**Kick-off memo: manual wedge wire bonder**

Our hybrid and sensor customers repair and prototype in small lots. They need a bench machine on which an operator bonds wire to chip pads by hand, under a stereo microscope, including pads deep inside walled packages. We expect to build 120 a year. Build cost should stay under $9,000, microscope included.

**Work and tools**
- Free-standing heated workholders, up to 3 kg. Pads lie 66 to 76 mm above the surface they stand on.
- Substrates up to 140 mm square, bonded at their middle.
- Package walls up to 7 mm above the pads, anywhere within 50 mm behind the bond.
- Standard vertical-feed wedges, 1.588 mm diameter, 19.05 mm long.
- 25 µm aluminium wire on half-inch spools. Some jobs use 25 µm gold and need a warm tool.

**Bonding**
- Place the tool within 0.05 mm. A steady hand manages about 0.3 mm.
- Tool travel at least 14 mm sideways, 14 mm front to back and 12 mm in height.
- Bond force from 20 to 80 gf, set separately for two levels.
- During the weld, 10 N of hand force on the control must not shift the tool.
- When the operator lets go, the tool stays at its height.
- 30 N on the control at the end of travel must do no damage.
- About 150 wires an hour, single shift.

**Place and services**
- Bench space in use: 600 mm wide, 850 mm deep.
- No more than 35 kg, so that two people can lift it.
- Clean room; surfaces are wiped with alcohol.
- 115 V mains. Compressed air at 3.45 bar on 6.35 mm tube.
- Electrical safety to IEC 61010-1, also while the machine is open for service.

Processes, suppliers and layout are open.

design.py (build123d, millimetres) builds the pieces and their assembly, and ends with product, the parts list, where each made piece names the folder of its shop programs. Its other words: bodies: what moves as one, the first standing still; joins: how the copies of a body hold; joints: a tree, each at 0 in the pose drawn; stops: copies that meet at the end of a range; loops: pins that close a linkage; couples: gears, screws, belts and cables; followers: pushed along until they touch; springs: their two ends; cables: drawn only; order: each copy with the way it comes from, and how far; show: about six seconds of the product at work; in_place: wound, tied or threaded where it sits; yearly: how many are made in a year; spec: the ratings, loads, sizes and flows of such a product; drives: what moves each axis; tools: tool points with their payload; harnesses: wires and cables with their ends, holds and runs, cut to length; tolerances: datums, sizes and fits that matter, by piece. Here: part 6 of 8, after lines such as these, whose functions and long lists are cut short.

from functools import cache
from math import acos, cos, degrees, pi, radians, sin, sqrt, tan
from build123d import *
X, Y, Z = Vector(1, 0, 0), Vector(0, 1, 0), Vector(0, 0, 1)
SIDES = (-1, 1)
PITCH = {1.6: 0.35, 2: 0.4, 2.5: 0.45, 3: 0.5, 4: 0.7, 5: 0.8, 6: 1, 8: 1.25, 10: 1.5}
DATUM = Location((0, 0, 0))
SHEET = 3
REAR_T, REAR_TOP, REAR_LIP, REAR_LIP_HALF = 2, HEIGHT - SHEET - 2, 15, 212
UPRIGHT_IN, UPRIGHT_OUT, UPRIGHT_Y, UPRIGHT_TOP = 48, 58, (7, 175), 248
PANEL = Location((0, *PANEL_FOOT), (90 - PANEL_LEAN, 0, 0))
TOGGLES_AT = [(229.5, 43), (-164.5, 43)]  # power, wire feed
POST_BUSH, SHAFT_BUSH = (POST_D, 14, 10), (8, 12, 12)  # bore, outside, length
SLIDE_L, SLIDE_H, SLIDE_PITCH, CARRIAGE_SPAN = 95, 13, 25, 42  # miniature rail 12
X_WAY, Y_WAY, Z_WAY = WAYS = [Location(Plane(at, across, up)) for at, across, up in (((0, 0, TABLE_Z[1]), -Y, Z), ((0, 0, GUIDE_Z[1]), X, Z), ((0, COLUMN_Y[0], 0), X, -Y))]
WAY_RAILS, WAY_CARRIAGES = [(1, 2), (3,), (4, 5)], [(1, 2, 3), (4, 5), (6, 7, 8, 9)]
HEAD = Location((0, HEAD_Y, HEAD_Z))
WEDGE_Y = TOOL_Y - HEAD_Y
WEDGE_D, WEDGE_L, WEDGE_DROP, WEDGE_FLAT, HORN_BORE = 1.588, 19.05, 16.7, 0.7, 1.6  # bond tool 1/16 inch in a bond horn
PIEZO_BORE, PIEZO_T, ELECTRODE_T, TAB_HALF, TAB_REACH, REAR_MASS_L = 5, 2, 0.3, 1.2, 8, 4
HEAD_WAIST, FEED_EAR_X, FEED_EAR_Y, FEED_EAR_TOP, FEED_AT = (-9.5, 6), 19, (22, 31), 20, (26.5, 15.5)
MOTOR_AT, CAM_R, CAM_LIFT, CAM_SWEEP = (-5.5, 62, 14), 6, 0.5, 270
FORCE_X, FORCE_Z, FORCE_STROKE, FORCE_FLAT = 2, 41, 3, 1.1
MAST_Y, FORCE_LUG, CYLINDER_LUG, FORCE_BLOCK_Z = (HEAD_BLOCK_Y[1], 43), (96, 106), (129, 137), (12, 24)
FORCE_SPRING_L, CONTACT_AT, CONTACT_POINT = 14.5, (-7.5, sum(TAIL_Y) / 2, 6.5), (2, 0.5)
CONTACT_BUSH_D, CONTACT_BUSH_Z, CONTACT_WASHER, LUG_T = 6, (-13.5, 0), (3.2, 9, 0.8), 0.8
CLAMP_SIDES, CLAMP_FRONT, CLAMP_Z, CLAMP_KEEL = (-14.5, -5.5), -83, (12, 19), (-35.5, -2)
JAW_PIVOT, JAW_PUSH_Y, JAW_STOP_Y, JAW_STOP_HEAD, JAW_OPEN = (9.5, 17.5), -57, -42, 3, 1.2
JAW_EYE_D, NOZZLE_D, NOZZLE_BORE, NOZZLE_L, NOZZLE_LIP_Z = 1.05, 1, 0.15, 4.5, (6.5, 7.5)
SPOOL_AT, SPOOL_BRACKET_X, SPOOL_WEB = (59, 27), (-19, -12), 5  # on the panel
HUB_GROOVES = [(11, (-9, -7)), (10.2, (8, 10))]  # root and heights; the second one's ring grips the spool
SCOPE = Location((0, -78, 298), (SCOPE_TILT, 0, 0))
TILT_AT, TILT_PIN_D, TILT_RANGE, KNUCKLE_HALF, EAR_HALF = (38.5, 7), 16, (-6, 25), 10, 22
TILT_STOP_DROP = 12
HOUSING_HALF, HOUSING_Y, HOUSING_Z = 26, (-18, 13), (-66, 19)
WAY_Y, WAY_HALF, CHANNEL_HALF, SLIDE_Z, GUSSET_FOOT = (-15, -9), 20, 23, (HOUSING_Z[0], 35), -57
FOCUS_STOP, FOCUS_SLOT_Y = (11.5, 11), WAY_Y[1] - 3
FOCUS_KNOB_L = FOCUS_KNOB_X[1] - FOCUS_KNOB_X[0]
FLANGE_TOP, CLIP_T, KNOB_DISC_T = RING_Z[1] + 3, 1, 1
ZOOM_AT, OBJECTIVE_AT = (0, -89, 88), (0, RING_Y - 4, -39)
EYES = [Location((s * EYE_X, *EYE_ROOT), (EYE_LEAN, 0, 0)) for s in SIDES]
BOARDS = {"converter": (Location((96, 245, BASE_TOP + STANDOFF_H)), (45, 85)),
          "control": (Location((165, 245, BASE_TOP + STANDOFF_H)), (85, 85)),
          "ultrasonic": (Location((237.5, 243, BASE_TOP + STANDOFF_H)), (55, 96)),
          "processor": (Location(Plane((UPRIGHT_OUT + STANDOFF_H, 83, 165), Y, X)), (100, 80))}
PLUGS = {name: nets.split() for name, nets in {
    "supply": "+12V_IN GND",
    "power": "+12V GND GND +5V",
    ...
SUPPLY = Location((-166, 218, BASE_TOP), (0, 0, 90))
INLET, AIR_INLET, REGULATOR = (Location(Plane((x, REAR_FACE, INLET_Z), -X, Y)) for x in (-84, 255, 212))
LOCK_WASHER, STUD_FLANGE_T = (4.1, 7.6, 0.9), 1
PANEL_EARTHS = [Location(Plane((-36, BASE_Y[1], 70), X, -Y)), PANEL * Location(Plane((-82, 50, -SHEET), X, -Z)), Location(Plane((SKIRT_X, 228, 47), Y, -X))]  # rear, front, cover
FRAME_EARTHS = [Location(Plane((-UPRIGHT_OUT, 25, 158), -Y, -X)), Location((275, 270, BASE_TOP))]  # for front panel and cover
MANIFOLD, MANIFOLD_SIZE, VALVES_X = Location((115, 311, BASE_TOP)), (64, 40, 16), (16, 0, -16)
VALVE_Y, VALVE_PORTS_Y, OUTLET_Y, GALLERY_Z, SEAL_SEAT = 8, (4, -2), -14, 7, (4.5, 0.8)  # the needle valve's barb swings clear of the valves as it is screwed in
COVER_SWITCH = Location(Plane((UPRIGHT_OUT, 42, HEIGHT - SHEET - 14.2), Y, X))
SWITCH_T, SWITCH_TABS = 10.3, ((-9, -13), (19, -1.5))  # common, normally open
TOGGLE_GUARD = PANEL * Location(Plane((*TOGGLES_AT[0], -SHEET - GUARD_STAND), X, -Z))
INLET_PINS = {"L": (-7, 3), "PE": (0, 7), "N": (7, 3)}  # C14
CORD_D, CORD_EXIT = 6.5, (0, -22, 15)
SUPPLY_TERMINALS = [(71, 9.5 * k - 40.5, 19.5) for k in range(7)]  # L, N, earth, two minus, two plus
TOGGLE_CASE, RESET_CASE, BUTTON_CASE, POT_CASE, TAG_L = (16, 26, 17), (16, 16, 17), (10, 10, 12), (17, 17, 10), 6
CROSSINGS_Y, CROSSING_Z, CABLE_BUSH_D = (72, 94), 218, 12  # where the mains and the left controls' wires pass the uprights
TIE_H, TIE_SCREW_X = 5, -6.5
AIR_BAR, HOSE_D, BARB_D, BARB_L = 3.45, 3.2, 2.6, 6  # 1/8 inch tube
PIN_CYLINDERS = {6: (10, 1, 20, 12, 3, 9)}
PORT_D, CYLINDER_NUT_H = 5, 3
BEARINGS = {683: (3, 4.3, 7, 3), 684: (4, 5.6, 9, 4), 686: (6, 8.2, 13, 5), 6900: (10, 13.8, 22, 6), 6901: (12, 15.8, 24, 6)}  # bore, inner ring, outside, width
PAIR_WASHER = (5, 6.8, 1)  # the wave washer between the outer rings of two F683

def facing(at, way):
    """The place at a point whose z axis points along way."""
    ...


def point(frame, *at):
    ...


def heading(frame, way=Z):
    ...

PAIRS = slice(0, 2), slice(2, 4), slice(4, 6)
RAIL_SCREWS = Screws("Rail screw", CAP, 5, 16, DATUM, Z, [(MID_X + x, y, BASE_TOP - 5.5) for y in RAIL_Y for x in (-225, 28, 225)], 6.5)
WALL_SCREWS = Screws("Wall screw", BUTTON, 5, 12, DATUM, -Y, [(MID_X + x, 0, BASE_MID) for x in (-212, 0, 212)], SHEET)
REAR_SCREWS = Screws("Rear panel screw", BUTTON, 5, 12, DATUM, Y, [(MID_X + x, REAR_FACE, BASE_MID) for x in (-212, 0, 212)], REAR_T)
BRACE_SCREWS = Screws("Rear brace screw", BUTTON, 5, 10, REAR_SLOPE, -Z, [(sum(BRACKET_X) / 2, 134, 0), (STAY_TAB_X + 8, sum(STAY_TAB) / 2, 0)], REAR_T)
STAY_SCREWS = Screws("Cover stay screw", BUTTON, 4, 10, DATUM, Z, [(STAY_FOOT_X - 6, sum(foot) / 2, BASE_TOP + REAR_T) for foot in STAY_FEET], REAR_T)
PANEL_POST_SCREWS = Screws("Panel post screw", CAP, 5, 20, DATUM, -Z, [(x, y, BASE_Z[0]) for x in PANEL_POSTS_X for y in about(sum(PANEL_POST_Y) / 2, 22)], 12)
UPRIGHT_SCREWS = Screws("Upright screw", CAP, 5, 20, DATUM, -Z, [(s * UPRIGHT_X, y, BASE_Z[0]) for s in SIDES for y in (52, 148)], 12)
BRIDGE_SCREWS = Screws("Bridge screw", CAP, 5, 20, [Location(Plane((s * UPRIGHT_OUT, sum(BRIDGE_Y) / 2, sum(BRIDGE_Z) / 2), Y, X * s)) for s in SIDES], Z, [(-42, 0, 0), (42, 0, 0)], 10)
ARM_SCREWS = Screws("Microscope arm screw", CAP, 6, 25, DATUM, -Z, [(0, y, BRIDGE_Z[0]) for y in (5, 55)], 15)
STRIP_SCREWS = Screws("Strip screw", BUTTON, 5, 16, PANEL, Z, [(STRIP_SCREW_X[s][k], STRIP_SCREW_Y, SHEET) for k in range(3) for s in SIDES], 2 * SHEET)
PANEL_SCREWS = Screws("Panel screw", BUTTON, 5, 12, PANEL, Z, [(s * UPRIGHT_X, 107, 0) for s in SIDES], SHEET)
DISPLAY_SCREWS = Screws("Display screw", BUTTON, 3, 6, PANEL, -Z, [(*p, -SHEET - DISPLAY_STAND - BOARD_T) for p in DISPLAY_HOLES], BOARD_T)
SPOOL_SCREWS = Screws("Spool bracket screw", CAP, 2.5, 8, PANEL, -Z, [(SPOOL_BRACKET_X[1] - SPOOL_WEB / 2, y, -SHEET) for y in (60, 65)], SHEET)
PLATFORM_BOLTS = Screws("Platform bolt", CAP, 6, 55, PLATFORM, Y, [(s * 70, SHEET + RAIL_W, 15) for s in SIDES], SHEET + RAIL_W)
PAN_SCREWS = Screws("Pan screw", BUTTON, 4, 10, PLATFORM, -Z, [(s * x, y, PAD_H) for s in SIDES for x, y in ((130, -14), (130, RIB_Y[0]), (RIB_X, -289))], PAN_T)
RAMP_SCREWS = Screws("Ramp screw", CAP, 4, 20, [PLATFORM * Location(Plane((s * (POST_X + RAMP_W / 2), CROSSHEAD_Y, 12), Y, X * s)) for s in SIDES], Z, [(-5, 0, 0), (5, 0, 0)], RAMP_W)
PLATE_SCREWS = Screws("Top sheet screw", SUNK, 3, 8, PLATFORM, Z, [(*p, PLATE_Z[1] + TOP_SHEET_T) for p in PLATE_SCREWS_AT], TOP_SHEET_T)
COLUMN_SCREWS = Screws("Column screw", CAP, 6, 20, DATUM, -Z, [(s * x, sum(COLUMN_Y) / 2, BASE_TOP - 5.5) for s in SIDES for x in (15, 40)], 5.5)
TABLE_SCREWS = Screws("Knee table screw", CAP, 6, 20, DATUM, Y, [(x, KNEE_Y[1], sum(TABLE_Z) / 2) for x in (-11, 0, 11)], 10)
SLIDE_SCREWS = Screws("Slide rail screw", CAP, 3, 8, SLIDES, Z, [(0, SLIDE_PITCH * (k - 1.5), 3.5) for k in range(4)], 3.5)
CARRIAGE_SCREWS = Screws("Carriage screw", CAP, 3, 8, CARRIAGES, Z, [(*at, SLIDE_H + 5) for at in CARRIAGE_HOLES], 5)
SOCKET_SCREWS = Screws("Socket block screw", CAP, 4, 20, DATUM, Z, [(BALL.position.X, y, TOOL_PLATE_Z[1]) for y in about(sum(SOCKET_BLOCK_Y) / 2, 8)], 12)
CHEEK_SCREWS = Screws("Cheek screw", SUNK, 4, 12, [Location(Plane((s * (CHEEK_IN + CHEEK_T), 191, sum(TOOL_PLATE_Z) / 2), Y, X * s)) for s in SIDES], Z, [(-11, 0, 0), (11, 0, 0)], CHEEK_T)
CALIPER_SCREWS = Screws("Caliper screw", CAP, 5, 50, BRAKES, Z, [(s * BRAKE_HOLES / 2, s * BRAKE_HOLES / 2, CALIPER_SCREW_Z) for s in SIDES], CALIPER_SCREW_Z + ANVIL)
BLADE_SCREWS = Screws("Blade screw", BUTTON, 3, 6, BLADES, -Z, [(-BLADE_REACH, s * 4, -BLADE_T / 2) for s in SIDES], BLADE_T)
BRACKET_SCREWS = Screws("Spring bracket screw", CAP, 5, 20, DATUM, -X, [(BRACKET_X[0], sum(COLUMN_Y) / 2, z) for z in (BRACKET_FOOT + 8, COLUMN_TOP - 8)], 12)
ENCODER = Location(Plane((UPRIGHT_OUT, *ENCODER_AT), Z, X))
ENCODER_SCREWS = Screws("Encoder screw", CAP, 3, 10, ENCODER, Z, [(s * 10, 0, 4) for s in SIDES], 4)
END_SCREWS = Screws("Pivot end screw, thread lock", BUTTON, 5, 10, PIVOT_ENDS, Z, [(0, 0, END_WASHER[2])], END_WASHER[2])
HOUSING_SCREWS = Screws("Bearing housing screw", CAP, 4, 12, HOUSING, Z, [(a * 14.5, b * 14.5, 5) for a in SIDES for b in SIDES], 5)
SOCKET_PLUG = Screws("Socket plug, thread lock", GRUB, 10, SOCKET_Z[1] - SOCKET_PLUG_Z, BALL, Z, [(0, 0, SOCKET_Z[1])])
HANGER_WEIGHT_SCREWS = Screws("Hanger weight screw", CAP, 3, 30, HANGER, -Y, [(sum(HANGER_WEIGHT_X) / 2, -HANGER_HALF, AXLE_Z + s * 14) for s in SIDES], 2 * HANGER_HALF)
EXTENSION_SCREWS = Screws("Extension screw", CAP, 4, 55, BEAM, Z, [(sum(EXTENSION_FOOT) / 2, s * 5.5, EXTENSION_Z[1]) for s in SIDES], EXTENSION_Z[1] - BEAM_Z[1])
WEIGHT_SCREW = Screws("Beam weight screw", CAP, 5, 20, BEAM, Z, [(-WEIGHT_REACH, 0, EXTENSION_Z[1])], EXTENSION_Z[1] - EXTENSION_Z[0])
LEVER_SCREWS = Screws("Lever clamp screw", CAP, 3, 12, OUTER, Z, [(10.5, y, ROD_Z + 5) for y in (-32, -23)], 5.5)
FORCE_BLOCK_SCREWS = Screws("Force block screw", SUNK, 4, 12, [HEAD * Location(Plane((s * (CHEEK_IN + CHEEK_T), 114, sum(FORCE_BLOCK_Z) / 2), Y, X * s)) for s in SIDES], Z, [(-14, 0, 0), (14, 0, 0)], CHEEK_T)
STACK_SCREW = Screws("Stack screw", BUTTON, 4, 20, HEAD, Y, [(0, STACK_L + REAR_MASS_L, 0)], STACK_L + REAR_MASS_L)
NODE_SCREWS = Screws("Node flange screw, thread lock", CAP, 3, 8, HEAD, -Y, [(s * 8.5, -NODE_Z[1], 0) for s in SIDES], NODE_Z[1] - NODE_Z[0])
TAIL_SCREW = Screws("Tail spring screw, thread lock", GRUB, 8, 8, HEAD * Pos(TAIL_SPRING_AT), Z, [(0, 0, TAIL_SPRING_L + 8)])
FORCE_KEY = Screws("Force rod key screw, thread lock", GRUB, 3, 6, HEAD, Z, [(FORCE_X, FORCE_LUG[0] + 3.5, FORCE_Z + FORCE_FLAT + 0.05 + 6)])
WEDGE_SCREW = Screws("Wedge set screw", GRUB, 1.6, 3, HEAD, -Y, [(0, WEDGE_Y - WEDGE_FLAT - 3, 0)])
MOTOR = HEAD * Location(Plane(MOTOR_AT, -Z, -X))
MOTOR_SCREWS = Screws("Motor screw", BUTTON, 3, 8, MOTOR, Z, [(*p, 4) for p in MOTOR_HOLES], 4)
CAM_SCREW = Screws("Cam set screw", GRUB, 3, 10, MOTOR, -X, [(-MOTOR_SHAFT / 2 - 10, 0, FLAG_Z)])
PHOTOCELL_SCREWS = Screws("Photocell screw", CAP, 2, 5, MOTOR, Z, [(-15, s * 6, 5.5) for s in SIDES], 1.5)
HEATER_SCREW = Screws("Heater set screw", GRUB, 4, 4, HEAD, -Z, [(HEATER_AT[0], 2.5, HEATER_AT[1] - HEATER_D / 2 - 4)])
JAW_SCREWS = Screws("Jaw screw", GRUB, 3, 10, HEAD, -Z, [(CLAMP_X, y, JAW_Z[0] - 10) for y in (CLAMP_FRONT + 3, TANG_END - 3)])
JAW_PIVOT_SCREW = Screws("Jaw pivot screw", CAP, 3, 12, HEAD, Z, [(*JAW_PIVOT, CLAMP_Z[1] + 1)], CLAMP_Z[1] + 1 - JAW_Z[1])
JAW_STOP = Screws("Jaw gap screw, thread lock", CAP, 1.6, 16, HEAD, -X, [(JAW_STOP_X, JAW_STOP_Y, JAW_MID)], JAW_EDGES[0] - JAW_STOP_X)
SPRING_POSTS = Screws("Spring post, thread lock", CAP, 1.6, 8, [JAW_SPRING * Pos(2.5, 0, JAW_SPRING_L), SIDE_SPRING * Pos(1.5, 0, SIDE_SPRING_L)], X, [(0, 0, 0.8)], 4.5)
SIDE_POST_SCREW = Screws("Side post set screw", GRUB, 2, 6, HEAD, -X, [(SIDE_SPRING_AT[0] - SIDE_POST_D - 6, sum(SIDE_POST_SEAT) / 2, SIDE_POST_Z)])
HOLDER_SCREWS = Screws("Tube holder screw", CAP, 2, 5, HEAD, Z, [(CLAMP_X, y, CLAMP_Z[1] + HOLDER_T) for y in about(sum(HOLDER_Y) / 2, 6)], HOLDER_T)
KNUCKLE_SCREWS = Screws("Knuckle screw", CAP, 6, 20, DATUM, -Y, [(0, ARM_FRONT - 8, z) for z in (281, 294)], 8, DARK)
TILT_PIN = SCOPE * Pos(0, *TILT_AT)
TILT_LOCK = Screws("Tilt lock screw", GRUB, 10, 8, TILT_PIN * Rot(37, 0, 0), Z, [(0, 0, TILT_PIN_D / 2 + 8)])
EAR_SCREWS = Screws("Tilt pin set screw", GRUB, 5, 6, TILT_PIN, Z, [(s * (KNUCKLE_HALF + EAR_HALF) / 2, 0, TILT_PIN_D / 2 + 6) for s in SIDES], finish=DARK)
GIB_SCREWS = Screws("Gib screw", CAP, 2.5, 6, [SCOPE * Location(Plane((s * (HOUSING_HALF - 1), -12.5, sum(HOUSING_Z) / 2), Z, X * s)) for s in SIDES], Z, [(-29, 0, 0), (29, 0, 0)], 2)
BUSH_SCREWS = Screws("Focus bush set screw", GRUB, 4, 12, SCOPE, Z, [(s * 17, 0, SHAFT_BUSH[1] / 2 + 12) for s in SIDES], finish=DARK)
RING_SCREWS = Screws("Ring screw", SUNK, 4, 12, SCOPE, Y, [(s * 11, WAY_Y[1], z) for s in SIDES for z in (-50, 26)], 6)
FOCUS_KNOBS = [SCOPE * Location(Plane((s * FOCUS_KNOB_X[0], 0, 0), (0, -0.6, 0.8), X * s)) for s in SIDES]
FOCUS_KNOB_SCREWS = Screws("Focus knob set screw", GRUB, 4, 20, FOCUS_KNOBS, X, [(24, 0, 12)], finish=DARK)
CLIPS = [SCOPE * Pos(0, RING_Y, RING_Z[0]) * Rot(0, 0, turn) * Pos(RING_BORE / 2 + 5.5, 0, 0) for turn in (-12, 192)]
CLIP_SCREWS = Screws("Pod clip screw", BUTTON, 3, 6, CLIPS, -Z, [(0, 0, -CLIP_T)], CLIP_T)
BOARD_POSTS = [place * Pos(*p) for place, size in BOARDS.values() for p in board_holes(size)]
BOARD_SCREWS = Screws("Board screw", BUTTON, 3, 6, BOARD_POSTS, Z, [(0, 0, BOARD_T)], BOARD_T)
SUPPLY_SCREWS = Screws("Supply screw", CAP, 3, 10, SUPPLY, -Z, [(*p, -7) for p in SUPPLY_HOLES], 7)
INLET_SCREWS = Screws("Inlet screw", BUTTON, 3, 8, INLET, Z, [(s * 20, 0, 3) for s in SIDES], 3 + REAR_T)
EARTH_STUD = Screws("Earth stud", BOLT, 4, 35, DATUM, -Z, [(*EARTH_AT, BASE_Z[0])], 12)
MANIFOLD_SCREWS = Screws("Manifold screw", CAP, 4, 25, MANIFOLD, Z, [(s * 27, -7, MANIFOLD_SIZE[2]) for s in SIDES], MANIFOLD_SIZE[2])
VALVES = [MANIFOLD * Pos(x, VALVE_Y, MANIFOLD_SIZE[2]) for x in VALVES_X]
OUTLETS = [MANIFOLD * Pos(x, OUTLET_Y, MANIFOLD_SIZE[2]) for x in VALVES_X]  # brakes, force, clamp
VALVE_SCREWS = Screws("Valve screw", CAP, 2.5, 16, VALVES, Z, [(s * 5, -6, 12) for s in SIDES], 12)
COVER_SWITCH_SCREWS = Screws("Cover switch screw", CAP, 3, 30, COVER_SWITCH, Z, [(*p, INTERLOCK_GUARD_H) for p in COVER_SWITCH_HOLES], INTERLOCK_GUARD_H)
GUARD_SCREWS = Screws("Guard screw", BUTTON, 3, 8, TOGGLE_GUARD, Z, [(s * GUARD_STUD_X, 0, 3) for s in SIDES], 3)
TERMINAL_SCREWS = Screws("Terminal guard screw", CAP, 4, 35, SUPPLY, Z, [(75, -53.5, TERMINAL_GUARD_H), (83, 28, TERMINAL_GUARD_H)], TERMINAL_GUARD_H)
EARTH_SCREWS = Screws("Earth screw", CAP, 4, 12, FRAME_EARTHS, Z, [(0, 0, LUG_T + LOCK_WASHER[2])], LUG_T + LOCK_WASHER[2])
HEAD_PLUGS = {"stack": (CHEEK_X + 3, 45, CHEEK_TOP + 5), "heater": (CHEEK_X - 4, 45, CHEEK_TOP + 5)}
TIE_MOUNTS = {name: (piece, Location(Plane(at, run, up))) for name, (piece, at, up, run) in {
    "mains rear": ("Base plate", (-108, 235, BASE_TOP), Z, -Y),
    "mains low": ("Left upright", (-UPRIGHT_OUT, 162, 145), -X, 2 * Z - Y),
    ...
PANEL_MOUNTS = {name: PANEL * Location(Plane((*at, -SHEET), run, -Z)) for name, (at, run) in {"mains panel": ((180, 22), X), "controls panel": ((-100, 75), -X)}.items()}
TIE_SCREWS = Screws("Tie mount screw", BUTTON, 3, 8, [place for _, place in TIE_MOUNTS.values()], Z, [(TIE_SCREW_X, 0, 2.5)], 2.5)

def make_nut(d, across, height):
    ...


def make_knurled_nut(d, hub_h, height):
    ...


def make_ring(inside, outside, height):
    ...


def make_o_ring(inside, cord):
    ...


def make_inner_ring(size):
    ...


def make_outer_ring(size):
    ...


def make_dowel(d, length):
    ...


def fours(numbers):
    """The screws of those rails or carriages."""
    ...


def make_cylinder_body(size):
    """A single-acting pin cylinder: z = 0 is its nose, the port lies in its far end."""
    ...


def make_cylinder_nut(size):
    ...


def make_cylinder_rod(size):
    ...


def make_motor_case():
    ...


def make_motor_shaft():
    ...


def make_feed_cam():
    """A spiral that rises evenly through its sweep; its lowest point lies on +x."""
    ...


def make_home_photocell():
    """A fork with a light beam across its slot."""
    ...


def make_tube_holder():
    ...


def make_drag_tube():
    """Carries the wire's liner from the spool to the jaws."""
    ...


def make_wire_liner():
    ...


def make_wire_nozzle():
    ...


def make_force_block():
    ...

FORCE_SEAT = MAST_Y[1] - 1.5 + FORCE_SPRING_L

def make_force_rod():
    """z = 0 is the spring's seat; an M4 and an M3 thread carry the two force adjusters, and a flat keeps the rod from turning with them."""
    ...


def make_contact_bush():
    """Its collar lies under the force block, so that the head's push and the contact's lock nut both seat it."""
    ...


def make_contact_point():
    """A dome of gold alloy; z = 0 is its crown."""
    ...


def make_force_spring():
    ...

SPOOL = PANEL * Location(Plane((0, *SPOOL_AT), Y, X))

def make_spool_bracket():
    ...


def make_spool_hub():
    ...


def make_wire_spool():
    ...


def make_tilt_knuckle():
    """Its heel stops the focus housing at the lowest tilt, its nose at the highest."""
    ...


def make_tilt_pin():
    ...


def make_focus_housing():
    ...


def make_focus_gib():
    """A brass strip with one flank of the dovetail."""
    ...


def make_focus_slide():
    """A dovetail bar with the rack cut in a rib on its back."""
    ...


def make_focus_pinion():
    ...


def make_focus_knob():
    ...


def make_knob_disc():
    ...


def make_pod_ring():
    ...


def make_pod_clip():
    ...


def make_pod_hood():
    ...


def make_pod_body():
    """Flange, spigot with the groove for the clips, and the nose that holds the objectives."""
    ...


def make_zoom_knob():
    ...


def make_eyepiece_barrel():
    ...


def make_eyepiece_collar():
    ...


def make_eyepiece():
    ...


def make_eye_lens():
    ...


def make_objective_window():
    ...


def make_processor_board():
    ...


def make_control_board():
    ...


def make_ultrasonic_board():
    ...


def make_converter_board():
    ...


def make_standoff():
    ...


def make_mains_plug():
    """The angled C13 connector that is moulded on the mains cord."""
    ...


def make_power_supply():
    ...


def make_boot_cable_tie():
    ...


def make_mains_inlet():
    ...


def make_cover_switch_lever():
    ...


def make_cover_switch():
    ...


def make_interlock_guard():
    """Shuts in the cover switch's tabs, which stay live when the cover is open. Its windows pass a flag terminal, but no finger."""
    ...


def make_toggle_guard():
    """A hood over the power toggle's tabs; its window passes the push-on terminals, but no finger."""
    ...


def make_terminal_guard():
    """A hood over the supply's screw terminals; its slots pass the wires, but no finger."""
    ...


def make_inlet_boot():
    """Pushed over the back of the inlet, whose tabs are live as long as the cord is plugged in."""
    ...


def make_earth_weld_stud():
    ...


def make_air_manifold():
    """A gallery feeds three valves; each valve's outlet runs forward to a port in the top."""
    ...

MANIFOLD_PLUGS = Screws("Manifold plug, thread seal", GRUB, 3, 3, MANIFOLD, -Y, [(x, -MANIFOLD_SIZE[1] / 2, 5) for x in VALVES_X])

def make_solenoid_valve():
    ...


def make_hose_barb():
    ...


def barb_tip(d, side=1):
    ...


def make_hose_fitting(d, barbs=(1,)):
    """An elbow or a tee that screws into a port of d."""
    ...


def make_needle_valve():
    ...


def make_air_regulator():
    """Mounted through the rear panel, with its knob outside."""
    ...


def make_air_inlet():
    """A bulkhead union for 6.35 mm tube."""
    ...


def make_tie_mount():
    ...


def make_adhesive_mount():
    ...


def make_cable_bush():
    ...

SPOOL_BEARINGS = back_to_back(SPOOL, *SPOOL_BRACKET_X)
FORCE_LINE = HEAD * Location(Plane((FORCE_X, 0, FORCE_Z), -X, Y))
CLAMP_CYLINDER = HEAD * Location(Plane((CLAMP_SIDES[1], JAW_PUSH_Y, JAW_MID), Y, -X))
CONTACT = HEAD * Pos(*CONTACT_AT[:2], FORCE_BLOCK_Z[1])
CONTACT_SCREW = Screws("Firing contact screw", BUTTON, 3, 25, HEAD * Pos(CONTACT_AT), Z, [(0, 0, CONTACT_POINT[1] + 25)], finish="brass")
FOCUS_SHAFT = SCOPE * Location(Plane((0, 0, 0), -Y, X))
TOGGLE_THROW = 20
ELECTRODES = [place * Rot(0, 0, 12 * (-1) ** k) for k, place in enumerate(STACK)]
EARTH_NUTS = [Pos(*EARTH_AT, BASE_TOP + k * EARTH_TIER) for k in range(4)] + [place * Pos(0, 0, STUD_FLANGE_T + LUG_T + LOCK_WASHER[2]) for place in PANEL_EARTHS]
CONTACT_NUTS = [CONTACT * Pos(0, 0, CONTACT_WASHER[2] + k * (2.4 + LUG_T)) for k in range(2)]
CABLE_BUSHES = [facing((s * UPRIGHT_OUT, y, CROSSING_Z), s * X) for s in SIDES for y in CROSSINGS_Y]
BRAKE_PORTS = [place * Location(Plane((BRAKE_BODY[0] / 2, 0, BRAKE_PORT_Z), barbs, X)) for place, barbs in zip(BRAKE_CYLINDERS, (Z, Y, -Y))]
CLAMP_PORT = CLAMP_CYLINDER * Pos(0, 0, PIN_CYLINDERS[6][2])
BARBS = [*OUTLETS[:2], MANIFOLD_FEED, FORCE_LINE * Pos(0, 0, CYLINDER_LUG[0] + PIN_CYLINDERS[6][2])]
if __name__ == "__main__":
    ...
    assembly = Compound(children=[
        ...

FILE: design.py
        CLAMP_CYLINDER * make_cylinder_rod(6),  # Clamp cylinder rod-1
        CLAMP_CYLINDER * Pos(0, 0, CLAMP_SIDES[1] - CLAMP_SIDES[0]) * make_cylinder_nut(6),  # Clamp cylinder nut-1
        CLAMP_PORT * make_hose_fitting(5),  # Hose elbow-2
        MOTOR * make_motor_case(),  # Feed motor case-1
        MOTOR * make_motor_shaft(),  # Feed motor shaft-1
        MOTOR * make_feed_cam(),  # Feed cam-1
        MOTOR * make_home_photocell(),
        HEAD * make_tube_holder(),  # Tube holder-1
        HEAD * make_drag_tube(),  # Drag tube-1
        HEAD * make_wire_liner(),  # Wire liner-1
        HEAD * Pos(0, WEDGE_Y, NOZZLE_LIP_Z[1]) * make_wire_nozzle(),  # Wire nozzle-1
        HEAD * make_force_block(),  # Force block-1
        FORCE_LINE * Pos(0, 0, FORCE_SEAT - FORCE_SPRING_L) * make_force_spring(),  # Force spring-1
        FORCE_LINE * Pos(0, 0, FORCE_SEAT) * make_force_rod(),  # Force rod-1
        FORCE_LINE * facing((0, 0, FORCE_LUG[0]), -Z) * make_knurled_nut(4, 5.2, 9.2),  # Low force adjuster-1
        FORCE_LINE * Pos(0, 0, FORCE_LUG[1] + FORCE_STROKE) * make_knurled_nut(3, 3.9, 6.9),  # High force adjuster-1
        FORCE_LINE * facing((0, 0, FORCE_LUG[0] - 9.2), -Z) * make_nut(4, 7, 2),  # Low force lock nut-1
        FORCE_LINE * Pos(0, 0, FORCE_LUG[1] + FORCE_STROKE + 6.9) * make_nut(3, 5.5, 1.5),  # High force lock nut-1
        FORCE_LINE * Pos(0, 0, CYLINDER_LUG[0]) * make_cylinder_body(6),  # Force cylinder-1
        FORCE_LINE * Pos(0, 0, CYLINDER_LUG[0]) * make_cylinder_rod(6),  # Force cylinder rod-1
        FORCE_LINE * Pos(0, 0, CYLINDER_LUG[1]) * make_cylinder_nut(6),  # Force cylinder nut-1
        CONTACT * make_contact_bush(),  # Contact bush-1
        CONTACT * make_ring(*CONTACT_WASHER),  # Contact washer-1
        *[place * make_nut(3, 5.5, 2.4) for place in CONTACT_NUTS],  # Contact nut
        HEAD * Pos(CONTACT_AT) * make_contact_point(),  # Contact point-1
        PANEL * make_spool_bracket(),  # Spool bracket-1
        *[place * make_inner_ring(683) for place in SPOOL_BEARINGS],  # Spool bearing inner
        *[place * make_outer_ring(683) for place in SPOOL_BEARINGS],  # Spool bearing outer
        SPOOL * make_spool_hub(),  # Spool hub-1
        *[SPOOL * Pos(0, 0, SPOOL_BRACKET_X[0] + z) * make_ring(3, 4.2, 1) for z in (-1, 3)],  # Spool spacer
        SPOOL_BEARINGS[0] * Pos(0, 0, BEARINGS[683][3]) * make_ring(*PAIR_WASHER),  # Spool wave washer-1
        SPOOL * Pos(0, 0, SPOOL_BRACKET_X[0] - 3.4) * make_nut(3, 5.5, 2.4),  # Spool nut-1
        SPOOL * Pos(0, 0, sum(HUB_GROOVES[0][1]) / 2) * make_o_ring(11, 1.5),  # Hub O-ring-1
        SPOOL * Pos(0, 0, sum(HUB_GROOVES[1][1]) / 2) * make_o_ring(10, 1.5),  # Spool O-ring-1
        SPOOL * make_wire_spool(),  # Wire spool-1

        DATUM * make_tilt_knuckle(),  # Tilt knuckle-1
        TILT_PIN * Rot(0, 90, 0) * make_tilt_pin(),  # Tilt pin-1
        SCOPE * make_focus_housing(),  # Focus housing-1
        *[SCOPE * Pos(0, 0, sum(HOUSING_Z) / 2) * Rot(0, turn, 0) * make_focus_gib() for turn in (180, 0)],  # Focus gib
        *[SCOPE * facing((s * HOUSING_HALF, 0, 0), -s * X) * make_ring(*SHAFT_BUSH) for s in SIDES],  # Focus bush
        SCOPE * facing((FOCUS_STOP[0], WAY_Y[1] - 2.5, FOCUS_STOP[1]), Y) * make_dowel(3, 8),  # Focus stop pin-1
        SCOPE * facing((0, HOUSING_Y[1] - 6, TILT_AT[1] - TILT_STOP_DROP), Y) * make_dowel(4, 18),  # Tilt stop pin-1
        FOCUS_SHAFT * make_focus_pinion(),  # Focus pinion-1
        *[place * Pos(0, 0, -0.5) * make_ring(8.4, 16, 0.5) for place in FOCUS_KNOBS],  # Focus friction washer
        *[place * make_focus_knob() for place in FOCUS_KNOBS],  # Focus knob
        *[place * Pos(0, 0, FOCUS_KNOB_L - KNOB_DISC_T) * make_knob_disc() for place in FOCUS_KNOBS],  # Knob disc
        SCOPE * make_focus_slide(),  # Focus slide-1
        SCOPE * make_pod_ring(),  # Pod ring-1
        *[place * make_pod_clip() for place in CLIPS],  # Pod clip
        SCOPE * make_pod_body(),  # Zoom pod body-1
        SCOPE * make_pod_hood(),  # Zoom pod hood-1
        SCOPE * Pos(*OBJECTIVE_AT) * make_objective_window(),  # Objective window-1
        SCOPE * Pos(*ZOOM_AT) * make_zoom_knob(),  # Zoom knob-1
        *[SCOPE * eye * make_eyepiece_barrel() for eye in EYES],  # Eyepiece barrel
        *[SCOPE * eye * make_eyepiece_collar() for eye in EYES],  # Eyepiece collar
        *[SCOPE * eye * make_eyepiece() for eye in EYES],  # Eyepiece
        *[SCOPE * eye * make_eye_lens() for eye in EYES],  # Eye lens

        BOARDS["processor"][0] * make_processor_board(),  # Processor board-1
        BOARDS["control"][0] * make_control_board(),  # Control board-1
        BOARDS["ultrasonic"][0] * make_ultrasonic_board(),  # Ultrasonic board-1
        BOARDS["converter"][0] * make_converter_board(),  # Converter board-1
        *[place * make_standoff() for place in BOARD_POSTS],  # Board standoff
        SUPPLY * make_power_supply(),  # Power supply-1
        INLET * make_mains_inlet(),  # Mains inlet-1
        INLET * make_mains_plug(),  # Mains plug-1
        INLET * make_inlet_boot(),  # Inlet boot-1
        INLET * make_boot_cable_tie(),  # Boot cable tie-1
        TOGGLE_GUARD * make_toggle_guard(),  # Toggle guard-1
        COVER_SWITCH * make_interlock_guard(),  # Interlock guard-1
        SUPPLY * make_terminal_guard(),  # Terminal guard-1
        *[place * make_earth_weld_stud() for place in PANEL_EARTHS],  # Panel earth stud
        *[place * make_nut(4, 7, 3.2) for place in EARTH_NUTS],  # Earth nut
        *[place * Pos(0, 0, -LOCK_WASHER[2]) * make_ring(*LOCK_WASHER) for place in EARTH_NUTS[1:] + EARTH_SCREWS.places],  # Earth washer
        *[place * make_tie_mount() for _, place in TIE_MOUNTS.values()],  # Tie mount
        *[place * make_adhesive_mount() for place in PANEL_MOUNTS.values()],  # Adhesive tie mount
        *[place * make_cable_bush() for place in CABLE_BUSHES],  # Cable bush
        COVER_SWITCH * make_cover_switch(),  # Cover interlock switch-1
        COVER_SWITCH * make_cover_switch_lever(),  # Cover switch lever-1
        MANIFOLD * make_air_manifold(),  # Air manifold-1
        *[place * make_solenoid_valve() for place in VALVES],  # Solenoid valve
        *[place * Pos(0, y, -SEAL_SEAT[1] / 2) * make_o_ring(2.5, 1) for place in VALVES for y in VALVE_PORTS_Y],  # Valve seal
        *[place * make_hose_barb() for place in BARBS],  # Hose barb
        OUTLETS[2] * make_needle_valve(),  # Needle valve-1
        REGULATOR * make_air_regulator(),  # Air regulator-1
        REGULATOR * make_nut(12, 15, 3),  # Regulator nut-1
        AIR_INLET * make_air_inlet(),  # Air inlet-1
        AIR_INLET * Pos(0, 0, -REAR_T - 4) * make_nut(14, 17, 4),  # Air inlet nut-1

        *RAIL_SCREWS.placed(),  # Rail screw
        *WALL_SCREWS.placed(),  # Wall screw
        *REAR_SCREWS.placed(),  # Rear panel screw

        *BRACE_SCREWS.placed(),  # Rear brace screw
        *STAY_SCREWS.placed(),  # Cover stay screw
        *PANEL_POST_SCREWS.placed(),  # Panel post screw
        *UPRIGHT_SCREWS.placed(),  # Upright screw
        *BRIDGE_SCREWS.placed(),  # Bridge screw
        *ARM_SCREWS.placed(),  # Microscope arm screw
        *STRIP_SCREWS.placed(),  # Strip screw
        *PANEL_SCREWS.placed(),  # Panel screw
        *DISPLAY_SCREWS.placed(),  # Display screw
        *SPOOL_SCREWS.placed(),  # Spool bracket screw
        *PLATFORM_BOLTS.placed(),  # Platform bolt
        *PAN_SCREWS.placed(),  # Pan screw
        *RAMP_SCREWS.placed(),  # Ramp screw
        *PLATE_SCREWS.placed(),  # Top sheet screw
        *COLUMN_SCREWS.placed(),  # Column screw
        *TABLE_SCREWS.placed(),  # Knee table screw
        *HOUSING_SCREWS.placed(),  # Bearing housing screw
        *SLIDE_SCREWS.placed(),  # Slide rail screw
        *CARRIAGE_SCREWS.placed(),  # Carriage screw
        *SOCKET_SCREWS.placed(),  # Socket block screw
        *SOCKET_PLUG.placed(),  # Socket plug, thread lock
        *END_SCREWS.placed(),  # Pivot end screw, thread lock
        *CHEEK_SCREWS.placed(),  # Cheek screw
        *CALIPER_SCREWS.placed(),  # Caliper screw
        *BLADE_SCREWS.placed(),  # Blade screw
        *BRACKET_SCREWS.placed(),  # Spring bracket screw
        *ENCODER_SCREWS.placed(),  # Encoder screw
        *HANGER_WEIGHT_SCREWS.placed(),  # Hanger weight screw
        *EXTENSION_SCREWS.placed(),  # Extension screw
        *WEIGHT_SCREW.placed(),  # Beam weight screw
        *LEVER_SCREWS.placed(),  # Lever clamp screw
        *FORCE_BLOCK_SCREWS.placed(),  # Force block screw
        *STACK_SCREW.placed(),  # Stack screw
        *NODE_SCREWS.placed(),  # Node flange screw, thread lock
        *TAIL_SCREW.placed(),  # Tail spring screw, thread lock
        *FORCE_KEY.placed(),  # Force rod key screw, thread lock
        *WEDGE_SCREW.placed(),  # Wedge set screw
        *MOTOR_SCREWS.placed(),  # Motor screw
        *CAM_SCREW.placed(),  # Cam set screw
        *PHOTOCELL_SCREWS.placed(),
        *JAW_SCREWS.placed(),  # Jaw screw
        *JAW_PIVOT_SCREW.placed(),  # Jaw pivot screw
        *JAW_STOP.placed(),  # Jaw gap screw, thread lock
        *SPRING_POSTS.placed(),  # Spring post, thread lock
        *SIDE_POST_SCREW.placed(),  # Side post set screw
        *HOLDER_SCREWS.placed(),  # Tube holder screw
        *HEATER_SCREW.placed(),  # Heater set screw
        *KNUCKLE_SCREWS.placed(),  # Knuckle screw
        *TILT_LOCK.placed(),  # Tilt lock screw
        *EAR_SCREWS.placed(),  # Tilt pin set screw
        *GIB_SCREWS.placed(),  # Gib screw
        *BUSH_SCREWS.placed(),  # Focus bush set screw
        *RING_SCREWS.placed(),  # Ring screw
        *FOCUS_KNOB_SCREWS.placed(),  # Focus knob set screw
        *CLIP_SCREWS.placed(),  # Pod clip screw
        *BOARD_SCREWS.placed(),  # Board screw
        *SUPPLY_SCREWS.placed(),  # Supply screw
        *INLET_SCREWS.placed(),  # Inlet screw
        *[place * Pos(0, 0, -INLET_SCREWS.grip - 2.4) * make_nut(3, 5.5, 2.4) for place in INLET_SCREWS.places],  # Inlet nut
        *EARTH_STUD.placed(),  # Earth stud
        *MANIFOLD_SCREWS.placed(),  # Manifold screw
        *VALVE_SCREWS.placed(),  # Valve screw
        *COVER_SWITCH_SCREWS.placed(),  # Cover switch screw
        *GUARD_SCREWS.placed(),  # Guard screw
        *TERMINAL_SCREWS.placed(),  # Terminal guard screw
        *EARTH_SCREWS.placed(),  # Earth screw
        *MANIFOLD_PLUGS.placed(),  # Manifold plug, thread seal
        *CONTACT_SCREW.placed(),  # Firing contact screw
        *TIE_SCREWS.placed(),  # Tie mount screw
    ])


# ==== The product

def made(material, finish, *names, **more):
    return {name: {"folder": name.lower().replace(" ", "_"), "material": material, "finish": finish, **more} for name in names}


def bought(what, material, finish, grams, **more):
    return {"bought": what, "material": material, "finish": finish, "grams": grams, **more}


def thread(male, d, start, end, pitch=None):
    """From start to end: points, or heights on the piece's z axis."""
    start, end = ([0, 0, p] if isinstance(p, (int, float)) else list(p) for p in (start, end))
    return {"male": male, "d": d, "pitch": pitch or PITCH[d], "from": start, "to": end}


def shoulder_screw(length, grams):
    return bought(f"shoulder screw 6 x {length}, M5, ISO 7379", "stainless steel", "stainless steel", grams, threads=[thread(True, 5, 0, -9.5)])


def pin_cylinder(name, size, grams):
    d, pitch, length, _, rod, reach = PIN_CYLINDERS[size]
    what = f"pin air cylinder {size} x 5, single-acting, spring return, M{PORT_D} port"
    return {name: bought(what, "brass", "nickel", grams, threads=[thread(True, d, 0, length - 3, pitch), thread(False, PORT_D, length, length - 5)]),
            name + " nut": panel_nut(d, pitch, CYLINDER_NUT_H, round(0.22 * d, 1), "lock nut"),
            name + " rod": bought(what, "stainless steel", "stainless steel", round(0.0079 * pi / 4 * rod ** 2 * (reach + 10), 1))}


def flanged_bearing(name, size, *grams):
    inside, _, outside, width = BEARINGS[size]
    what = f"flanged ball bearing F{size}ZZ, {inside} x {outside} x {width}"
    return {f"{name} bearing {ring}": bought(what, "bearing steel", "ground steel", mass) for ring, mass in zip(("inner", "outer"), grams)}


def spacer(size, grams):
    return bought(f"inner-ring spacer {size}, ground", "stainless steel", "stainless steel", grams)


def wave_washer(size, newtons, grams):
    return bought(f"wave spring washer {size}, stainless, {newtons} N at a height of 1", "stainless spring steel 301", "stainless steel", grams)


def panel_nut(d, pitch, height, grams, kind="panel nut"):
    return bought(f"{kind} M{d} x {pitch}", "brass", "nickel", grams, threads=[thread(False, d, 0, height, pitch)])


def each(name, *numbers):
    """Copies of a piece: those numbered, or the first two."""
    return [f"{name}-{k}" for k in numbers or (1, 2)]


def one(*names):
    return [f"{name}-1" for name in names]


def rings(name, number):
    return [f"{name} bearing inner-{number}", f"{name} bearing outer-{number}"]


def numbers(vector):
    return [round(v, 5) for v in vector]


def put(copies, way=None, travel=60):
    step = {"put": [copies] if isinstance(copies, str) else copies}
    return step if way is None else {**step, "from": numbers(way), "travel": travel}


def lead(copies, *moves):
    """Put in along several straight moves, counted from its place outward."""
    return {**put(copies), "path": [numbers(move) for move in moves]}


def along(name, places, travel=20, way=Z):
    """Each copy goes in along the axis of its own place."""
    return [put(f"{name}-{k + 1}", heading(place, way), travel) for k, place in enumerate(places)]


def screw_in(screws, which=slice(None)):
    ways = {}
    for name, place in list(zip(screws.names, screws.places))[which]:
        ways.setdefault(tuple(numbers(heading(place))), []).append(name)
    return [put(names, way, screws.length + 4) for way, names in ways.items()]


def mounts_on(*pieces):
    return [k for k, (piece, _) in enumerate(TIE_MOUNTS.values()) if piece in pieces]


def fit_mounts(*pieces):
    return [step for k in mounts_on(*pieces) for step in (put(f"Tie mount-{k + 1}", heading(TIE_SCREWS.places[k]), 10), *screw_in(TIE_SCREWS, slice(k, k + 1)))]


def group(name, *steps):
    return {"group": name, "steps": list(steps)}


def joint(name, kind, on, moves, at, axis, limits=None, **more):
    return {"name": name, "type": kind, "on": on, "moves": moves, "at": numbers(at), "axis": numbers(axis), **({"range": numbers(limits)} if limits else {}), **more}


def stop(name, at, *between):
    return {"joint": name, "at": round(at, 5), "between": list(between)}


def spring(copy, place, length, first, second):
    return {"copy": copy, "from": [first, numbers(place.position)], "to": [second, numbers(point(place, 0, 0, length))]}


def straights(corners, radius):
    """Both ends of each straight length of a bent path, with its direction."""
    ways = [(b - a).normalized() for a, b in zip(corners, corners[1:])]
    setbacks = [0, *[radius * tan(radians(a.get_angle(b) / 2)) for a, b in zip(ways, ways[1:])], 0]
    return [(at, way) for k, way in enumerate(ways) for at in (corners[k] + way * setbacks[k], corners[k + 1] - way * setbacks[k + 1])]


def valve_port(valve, port):
    return point(VALVES[valve], 0, VALVE_PORTS_Y[port], 2)


def air(start, finish):
    return {"of": "air", "bar": AIR_BAR, "in": numbers(start), "out": numbers(finish), "bore": 1.2}


def wedge_at(*at):
    return {f"{axis} axis": value for axis, value in zip(AXES, at)}


def carries_way(axis):
    """The copies that stay with the piece that carries a way."""
    return [*each("Slide rail", *WAY_RAILS[axis]), *[f"{name}-{axis + 1}" for name in ("Slide stop pin", "Brake caliper", "Brake cylinder")], f"Brake pad-{axis + 4}", BRAKE_FITTINGS[axis],
            *SLIDE_SCREWS.names[fours(WAY_RAILS[axis])], *CALIPER_SCREWS.names[PAIRS[axis]]]


def rides_way(axis):
    return [*each("Slide carriage", *WAY_CARRIAGES[axis]), f"Brake blade-{axis + 1}", *CARRIAGE_SCREWS.names[fours(WAY_CARRIAGES[axis])], *BLADE_SCREWS.names[PAIRS[axis]]]


def on_pivot(k):
    return [*[f"{name}-{k}" for name in ("Pivot pin", "Pivot shim", "Pivot disc spring", "Pivot end washer", END_SCREWS.name)], *each("Beam bearing inner", 2 * k - 1, 2 * k)]


def lay_rails(axis):
    up = heading(WAYS[axis])
    return [put(f"Slide stop pin-{axis + 1}", up), put(each("Slide rail", *WAY_RAILS[axis]), up), *screw_in(SLIDE_SCREWS, fours(WAY_RAILS[axis])),
            put(each("Slide carriage", *WAY_CARRIAGES[axis]), (X, -Y, Z)[axis], SLIDE_L)]


def fit_slider(axis, *bench_steps):
    up, piece = heading(WAYS[axis]), SLIDING[axis]
    return [group(piece.lower(), put(f"{piece}-1"), put(f"Brake blade-{axis + 1}", -up), *screw_in(BLADE_SCREWS, PAIRS[axis]), *bench_steps), put(f"@{piece.lower()}", up),
            *screw_in(CARRIAGE_SCREWS, fours(WAY_CARRIAGES[axis]))]


def fit_caliper(axis):
    return [group(f"caliper {axis + 1}", put(f"Brake caliper-{axis + 1}"), put(f"Brake pad-{axis + 4}", heading(WAYS[axis]), 30)), put(f"@caliper {axis + 1}", Z, 40)]


def fit_cylinder(axis):
    k, up = axis + 1, heading(WAYS[axis])
    return [group(f"brake cylinder {k}", put([f"Brake cylinder-{k}", f"Brake cylinder rod-{k}"]), put(f"Brake pad-{k}", -up, 10), put(BRAKE_FITTINGS[axis], heading(BRAKE_PORTS[axis]), 10)),
            put(f"@brake cylinder {k}", up, 30), *screw_in(CALIPER_SCREWS, PAIRS[axis])]


ALUMINIUM, STAINLESS, STEEL = "aluminium 6061-T6", "stainless steel 303", "mild steel S235"
CREAM, BLACK, GLOSS_BLACK = "#e4e4d4 paint", "#2b2b2d paint", "#141414 plastic"
FOUR, FIVE = (1, 2, 3, 4), (1, 2, 3, 4, 5)
POD = "stereo zoom microscope pod 0.7 to 3x"
EYEPIECE = "wide-field eyepiece 10x, 23.2 mm"
STEPPER = "NEMA stepper motor 14, 35 x 26, 1.8 degrees, round shaft 5, 0.12 N m"
SLIDE = "profile rail and carriage miniature 12, standard, light preload, 95 long, 2.84 kN"
BRAKE_CYLINDER = f"compact air cylinder 25 x 5, single-acting, spring return, M{PORT_D} port"
SPRING_PLUNGER = "spring plunger M8 x 22, acetal pin, 10 to 38 N, with locking patch"
TOGGLE = "toggle switch M12, flat paddle, SPST, 2.8 mm tabs, 10 A 250 V"
FEED_SWITCH = "momentary toggle switch M12, flat paddle, spring return, solder tags, 2 A"
RESET = "momentary push switch, M12 bush, 10 mm grey plunger, solder tags, 2 A"
INTERLOCK = "cover interlock microswitch with roller lever, 28 x 16 x 10, 4.8 mm tabs, 5 A 250 V"
HEATER, HEATER_PARTS = "radiant tool heater 12 V 5 W, 2.5 turns, on a stem", ("Tool heater", "Heater terminal block", "Heater stem")
PUSH_BUTTON = "miniature push button M7, momentary, 1 A"
POTENTIOMETER = "rotary potentiometer 16 mm, 10k linear, M7 bush, 4 mm shaft"
FEED_ANGLE = degrees(CAM_LIFT / (MOTOR_AT[1] - FEED_AT[0]))
JAW_ANGLE = degrees(JAW_OPEN / (JAW_PIVOT[1] - WEDGE_Y))
TOUCHDOWN = 0.5
OUT, UP_SCOPE, BACK_SCOPE = heading(PANEL), heading(SCOPE), heading(SCOPE, Y)
PADDLE = heading(PANEL * Rot(-TOGGLE_THROW, 0, 0))
WEDGE_TIP = point(HEAD, 0, WEDGE_Y, -WEDGE_DROP)
AXES, SLIDING, CARRYING = "xyz", ("Guide plate", "Tool plate", "Knee plate"), ("knee plate", "guide plate", "frame")
BRAKE_FITTINGS = ["Hose elbow-1", *each("Hose tee")]



def socket(board, ref, **more):
    return {"board": f"{board} board-1", "ref": ref, **more}


def end(copy, by, frame, at, out, row=None, **more):
    """Where wires leave a copy; at, out and row count in its frame."""
    return {"on": copy, "by": by, "at": numbers(point(frame, *at)), "out": numbers(heading(frame, out)), **({} if row is None else {"row": numbers(heading(frame, row))}), **more}


def tags(copy, at, case, by="solder", count=2):
    return end(copy, by, PANEL, (*at, -SHEET - case[2] - TAG_L), -Z, Y, pitch=round(2 * case[1] / 3 / (count - 1), 2))


def terminal(k):
    return end("Power supply-1", "fork M3.5", SUPPLY, SUPPLY_TERMINALS[k], X, Z)


def panel_lug(k, out):
    return end(f"Panel earth stud-{k + 1}", "ring M4", PANEL_EARTHS[k], (0, 0, STUD_FLANGE_T), out, Z)


def ties(d, *names):
    """Holds for a bundle of d on those mounts."""
    mounts = {**{name: (f"Tie mount-{k + 1}", place) for k, (name, (_, place)) in enumerate(TIE_MOUNTS.items())},
              **{name: (f"Adhesive tie mount-{k + 1}", place) for k, (name, place) in enumerate(PANEL_MOUNTS.items())}}
    return {name: {"tie": copy, "at": numbers(point(place, 0, 0, TIE_H + d / 2)), "along": numbers(heading(place, X))} for name, (copy, place) in mounts.items() if name in names}


def breakout(at, way):
    return {"at": numbers(at), "along": numbers(way.normalized())}


def wires(plug, far_pins, size, amps, **size_to):
    """A wire from each pin of the end called "plug"; supplies have their own colours, the other wires that of their pin's number."""
    code = "brown red orange yellow green blue violet grey white pink".split()
    return [[net, f"plug.{k + 1}", far, f"{size_to.get(far.split('.')[0], size)} {'black' if net == 'GND' else 'red' if net[0] == '+' else code[k % 10]}", amps]
            for k, (net, far) in enumerate(zip(PLUGS[plug], far_pins))]


def pins(**counts):
    return [f"{name}.{k + 1}" for name, count in counts.items() for k in range(count)]


def harness(name, after, ends, runs, holds=None, **cores):
    return {"name": name, "after": after, "ends": ends, "holds": holds or {}, "runs": runs, **cores}


def jumper(name, plug, first, second, size, amps, *way, **cover):
    return harness(name, "@manifold", {"plug": first, "far": second}, [{"via": ["plug", *way, "far"], **cover}], ties(6, *way), wires=wires(plug, pins(far=len(PLUGS[plug])), size, amps))


def hose(name, first, second, *way):
    return harness(name, "@rear panel", {"from": first, "to": second}, [["from", *way, "to"]], ties(HOSE_D, *way), cables=[{"kind": "black PU hose", "d": HOSE_D, "from": "from", "to": "to"}])


def barb(k):
    return end(f"Hose barb-{k + 1}", "fitting", BARBS[k], (0, 0, 3 + BARB_L), Z)


def brake_barb(k, side):
    return end(BRAKE_FITTINGS[k], "fitting", BRAKE_PORTS[k], barb_tip(5, side), side * X)


def in_line(name, side, mates):
    """A half of a plug pair that lies on the right cheek; the front one is on the part's own leads."""
    return {"by": "PicoBlade 2", "body": "tool plate", "at": list(HEAD_PLUGS[name]), "out": [0, side, 0], "row": [1, 0, 0], "mates": mates, "keyed": "the stack's lead has the socket, the heater's the pins"}


def tab_tip(k):
    return end(f"Electrode-{k + 1}", "solder", ELECTRODES[k], (0, TAB_REACH, ELECTRODE_T / 2), Y)


def tab_back(k):
    return end(f"Electrode-{k + 1}", "solder", ELECTRODES[k], (0, TAB_REACH - 2, 0), -Z)


LIVE, EARTH, FINE = "AWG18 600 V brown", "AWG18 600 V green-yellow", "AWG28 silicone"
STACK_WIRES = list(zip(PLUGS["stack"], ("white", "black")))
HARNESSES = [
    {"name": "Mains cord", "ends": {"plug": end("Mains inlet-1", "C13", INLET, CORD_EXIT, -Y, drawn="Mains plug-1"), "outlet": {"by": "open", "at": [-705, -220, CORD_D / 2], "out": [0.8, 0.6, 0]}},
     "runs": [["plug", 915, *[[*at, CORD_D / 2] for at in ((-118, 354), (-240, 345), (-310, 290), (-460, 30), (-630, -160))], "outlet"]],
     "cables": [{"kind": "3x0.75 grey mains cable", "d": CORD_D, "from": "plug", "to": "outlet", "amps": 2}]},
    harness("Mains", "@front panel",
            {"inlet": end("Mains inlet-1", "spade 4.8", INLET, (*INLET_PINS["L"], -32), -Z), "toggle": tags("Toggle switch case-1", TOGGLES_AT[0], TOGGLE_CASE, "spade 2.8"),
             "common": end("Cover interlock switch-1", "flag 4.8", COVER_SWITCH, (*SWITCH_TABS[0], 7.55), Z), "open": end("Cover interlock switch-1", "flag 4.8", COVER_SWITCH, (*SWITCH_TABS[1], 7.55), Z),
             "supply": terminal(0)},
            [["inlet", 75, "mains rear"], ["supply", 115, [-113, 316, 55], [-103, 295, 48], "mains rear"],
             {"via": ["mains rear", 150, [-100, 208, 105], "mains low", 75, "mains high", 135, [-82, 85, 208], [-UPRIGHT_OUT, CROSSINGS_Y[0], CROSSING_Z],
                      "mains top", 125, [UPRIGHT_OUT, CROSSINGS_Y[0], CROSSING_Z], "fork"], "cover": "sleeve"},
             {"via": ["fork", 140, "mains panel"], "cover": "sleeve"},
             *[{"via": via, "cover": "shrink"} for via in (["mains panel", 120, [198, 10, 155], [212, 30, 162], "toggle"], ["common", 55, "fork"], ["open", 52, "fork"])]],
            {**ties(6, "mains rear", "mains low", "mains high", "mains top", "mains panel"), "fork": breakout((115, 58, 220), 2 * X - Y)},
            wires=[["L", "inlet.1", "toggle.1", LIVE, 2], ["L_SWITCHED", "toggle.2", "common.1", LIVE, 2], ["L_GUARDED", "open.1", "supply.1", LIVE, 2]]),
    harness("Neutral", "@rear panel", {"inlet": end("Mains inlet-1", "spade 4.8", INLET, (*INLET_PINS["N"], -32), -Z), "supply": terminal(1)},
            [["inlet", 100, [-100, 282, 75], [-125, 315, 75], "supply"]], wires=[["N", "inlet.1", "supply.1", "AWG18 600 V blue", 2]]),
    harness("Earth", "@rear panel", {"inlet": end("Mains inlet-1", "spade 4.8", INLET, (*INLET_PINS["PE"], -32), -Z), "stud": end("Earth stud-1", "ring M4", EARTH_NUTS[0], (0, 0, 3.2), Y, Z)},
            [["inlet", 55, "stud"]], wires=[["PE", "inlet.1", "stud.1", EARTH]]),
    harness("Supply earth", "@rear panel", {"stud": end("Earth stud-1", "ring M4", EARTH_NUTS[1], (0, 0, 3.2), Y.rotate(Axis.Z, 25), Z), "supply": terminal(2)},
            [["stud", 135, [-112, 285, 82], [-140, 314, 78], "supply"]], wires=[["PE", "stud.1", "supply.1", EARTH]]),
    harness("Rear panel earth", "@rear panel", {"stud": end("Earth stud-1", "ring M4", EARTH_NUTS[2], (0, 0, 3.2), Y.rotate(Axis.Z, -25), Z), "panel": panel_lug(0, -X)},
            [["stud", 110, "panel"]], wires=[["PE", "stud.1", "panel.1", EARTH]]),
    harness("Front panel earth", "@front panel", {"frame": end("Earth screw-1", "ring M4", FRAME_EARTHS[0], (0, 0, 0), X, Z), "panel": panel_lug(1, Y)},
            [["frame", 62, "panel"]], wires=[["PE", "frame.1", "panel.1", EARTH]]),
    harness("Cover earth", "@cover", {"frame": end("Earth screw-2", "ring M4", FRAME_EARTHS[1], (0, 0, 0), Y, Z), "cover": panel_lug(2, X)},
            [["frame", 105, [274, 294, 52], [275, 272, 60], "cover"]], wires=[["PE", "frame.1", "cover.1", "AWG18 flex 600 V green-yellow"]]),
    harness("Supply", "@manifold", {"plug": socket("Converter", "J1"), "plus": terminal(5), "minus": terminal(4)},
            [["plus", 65, "supply 1"], ["minus", 55, "supply 1"], ["supply 1", 93, [-84, 328, 40], "supply 2", 87, "supply 3", 115, [72, 290, 50], [85, 275, 78], "plug"]],
            ties(4.5, "supply 1", "supply 2", "supply 3"), wires=wires("supply", pins(plus=1, minus=1), "AWG16", 2.9)),
    jumper("Power", "power", socket("Converter", "J2"), socket("Control", "J1"), "AWG22", 2.7, 40),
    jumper("Ultrasonic", "sonic", socket("Control", "J3"), socket("Ultrasonic", "J1"), "AWG22", 0.8, 40),
    jumper("Bus", "bus", socket("Processor", "J1"), socket("Control", "J2"), "AWG26", 0.3, 85, "bus", 135, cover="spiral"),
    harness("Valves", "@manifold", {"plug": socket("Control", "J4"), **{name: end(f"Solenoid valve-{k + 1}", "lead", VALVES[k], (0, 4, 40), Z, Y) for k, name in enumerate(("brake", "force", "clamp"))}},
            [["brake", 30, "fork"], ["force", 50, "fork"], ["clamp", 65, "fork"], ["fork", 70, "plug"]], {"fork": breakout((150, 312, 110), X - Y)},
            wires=wires("valves", pins(brake=2, force=2, clamp=2), "AWG24", 0.17)),
    harness("Encoder", "@manifold", {"plug": socket("Processor", "J5"), "head": end("Height encoder head-1", "lead", ENCODER, (0, 0, 10), Z, Y)},
            [{"via": ["head", 45, "encoder", 55, "plug"], "cover": "twisted"}], ties(3, "encoder"), wires=wires("encoder", pins(head=4), "AWG26", 0.03)),
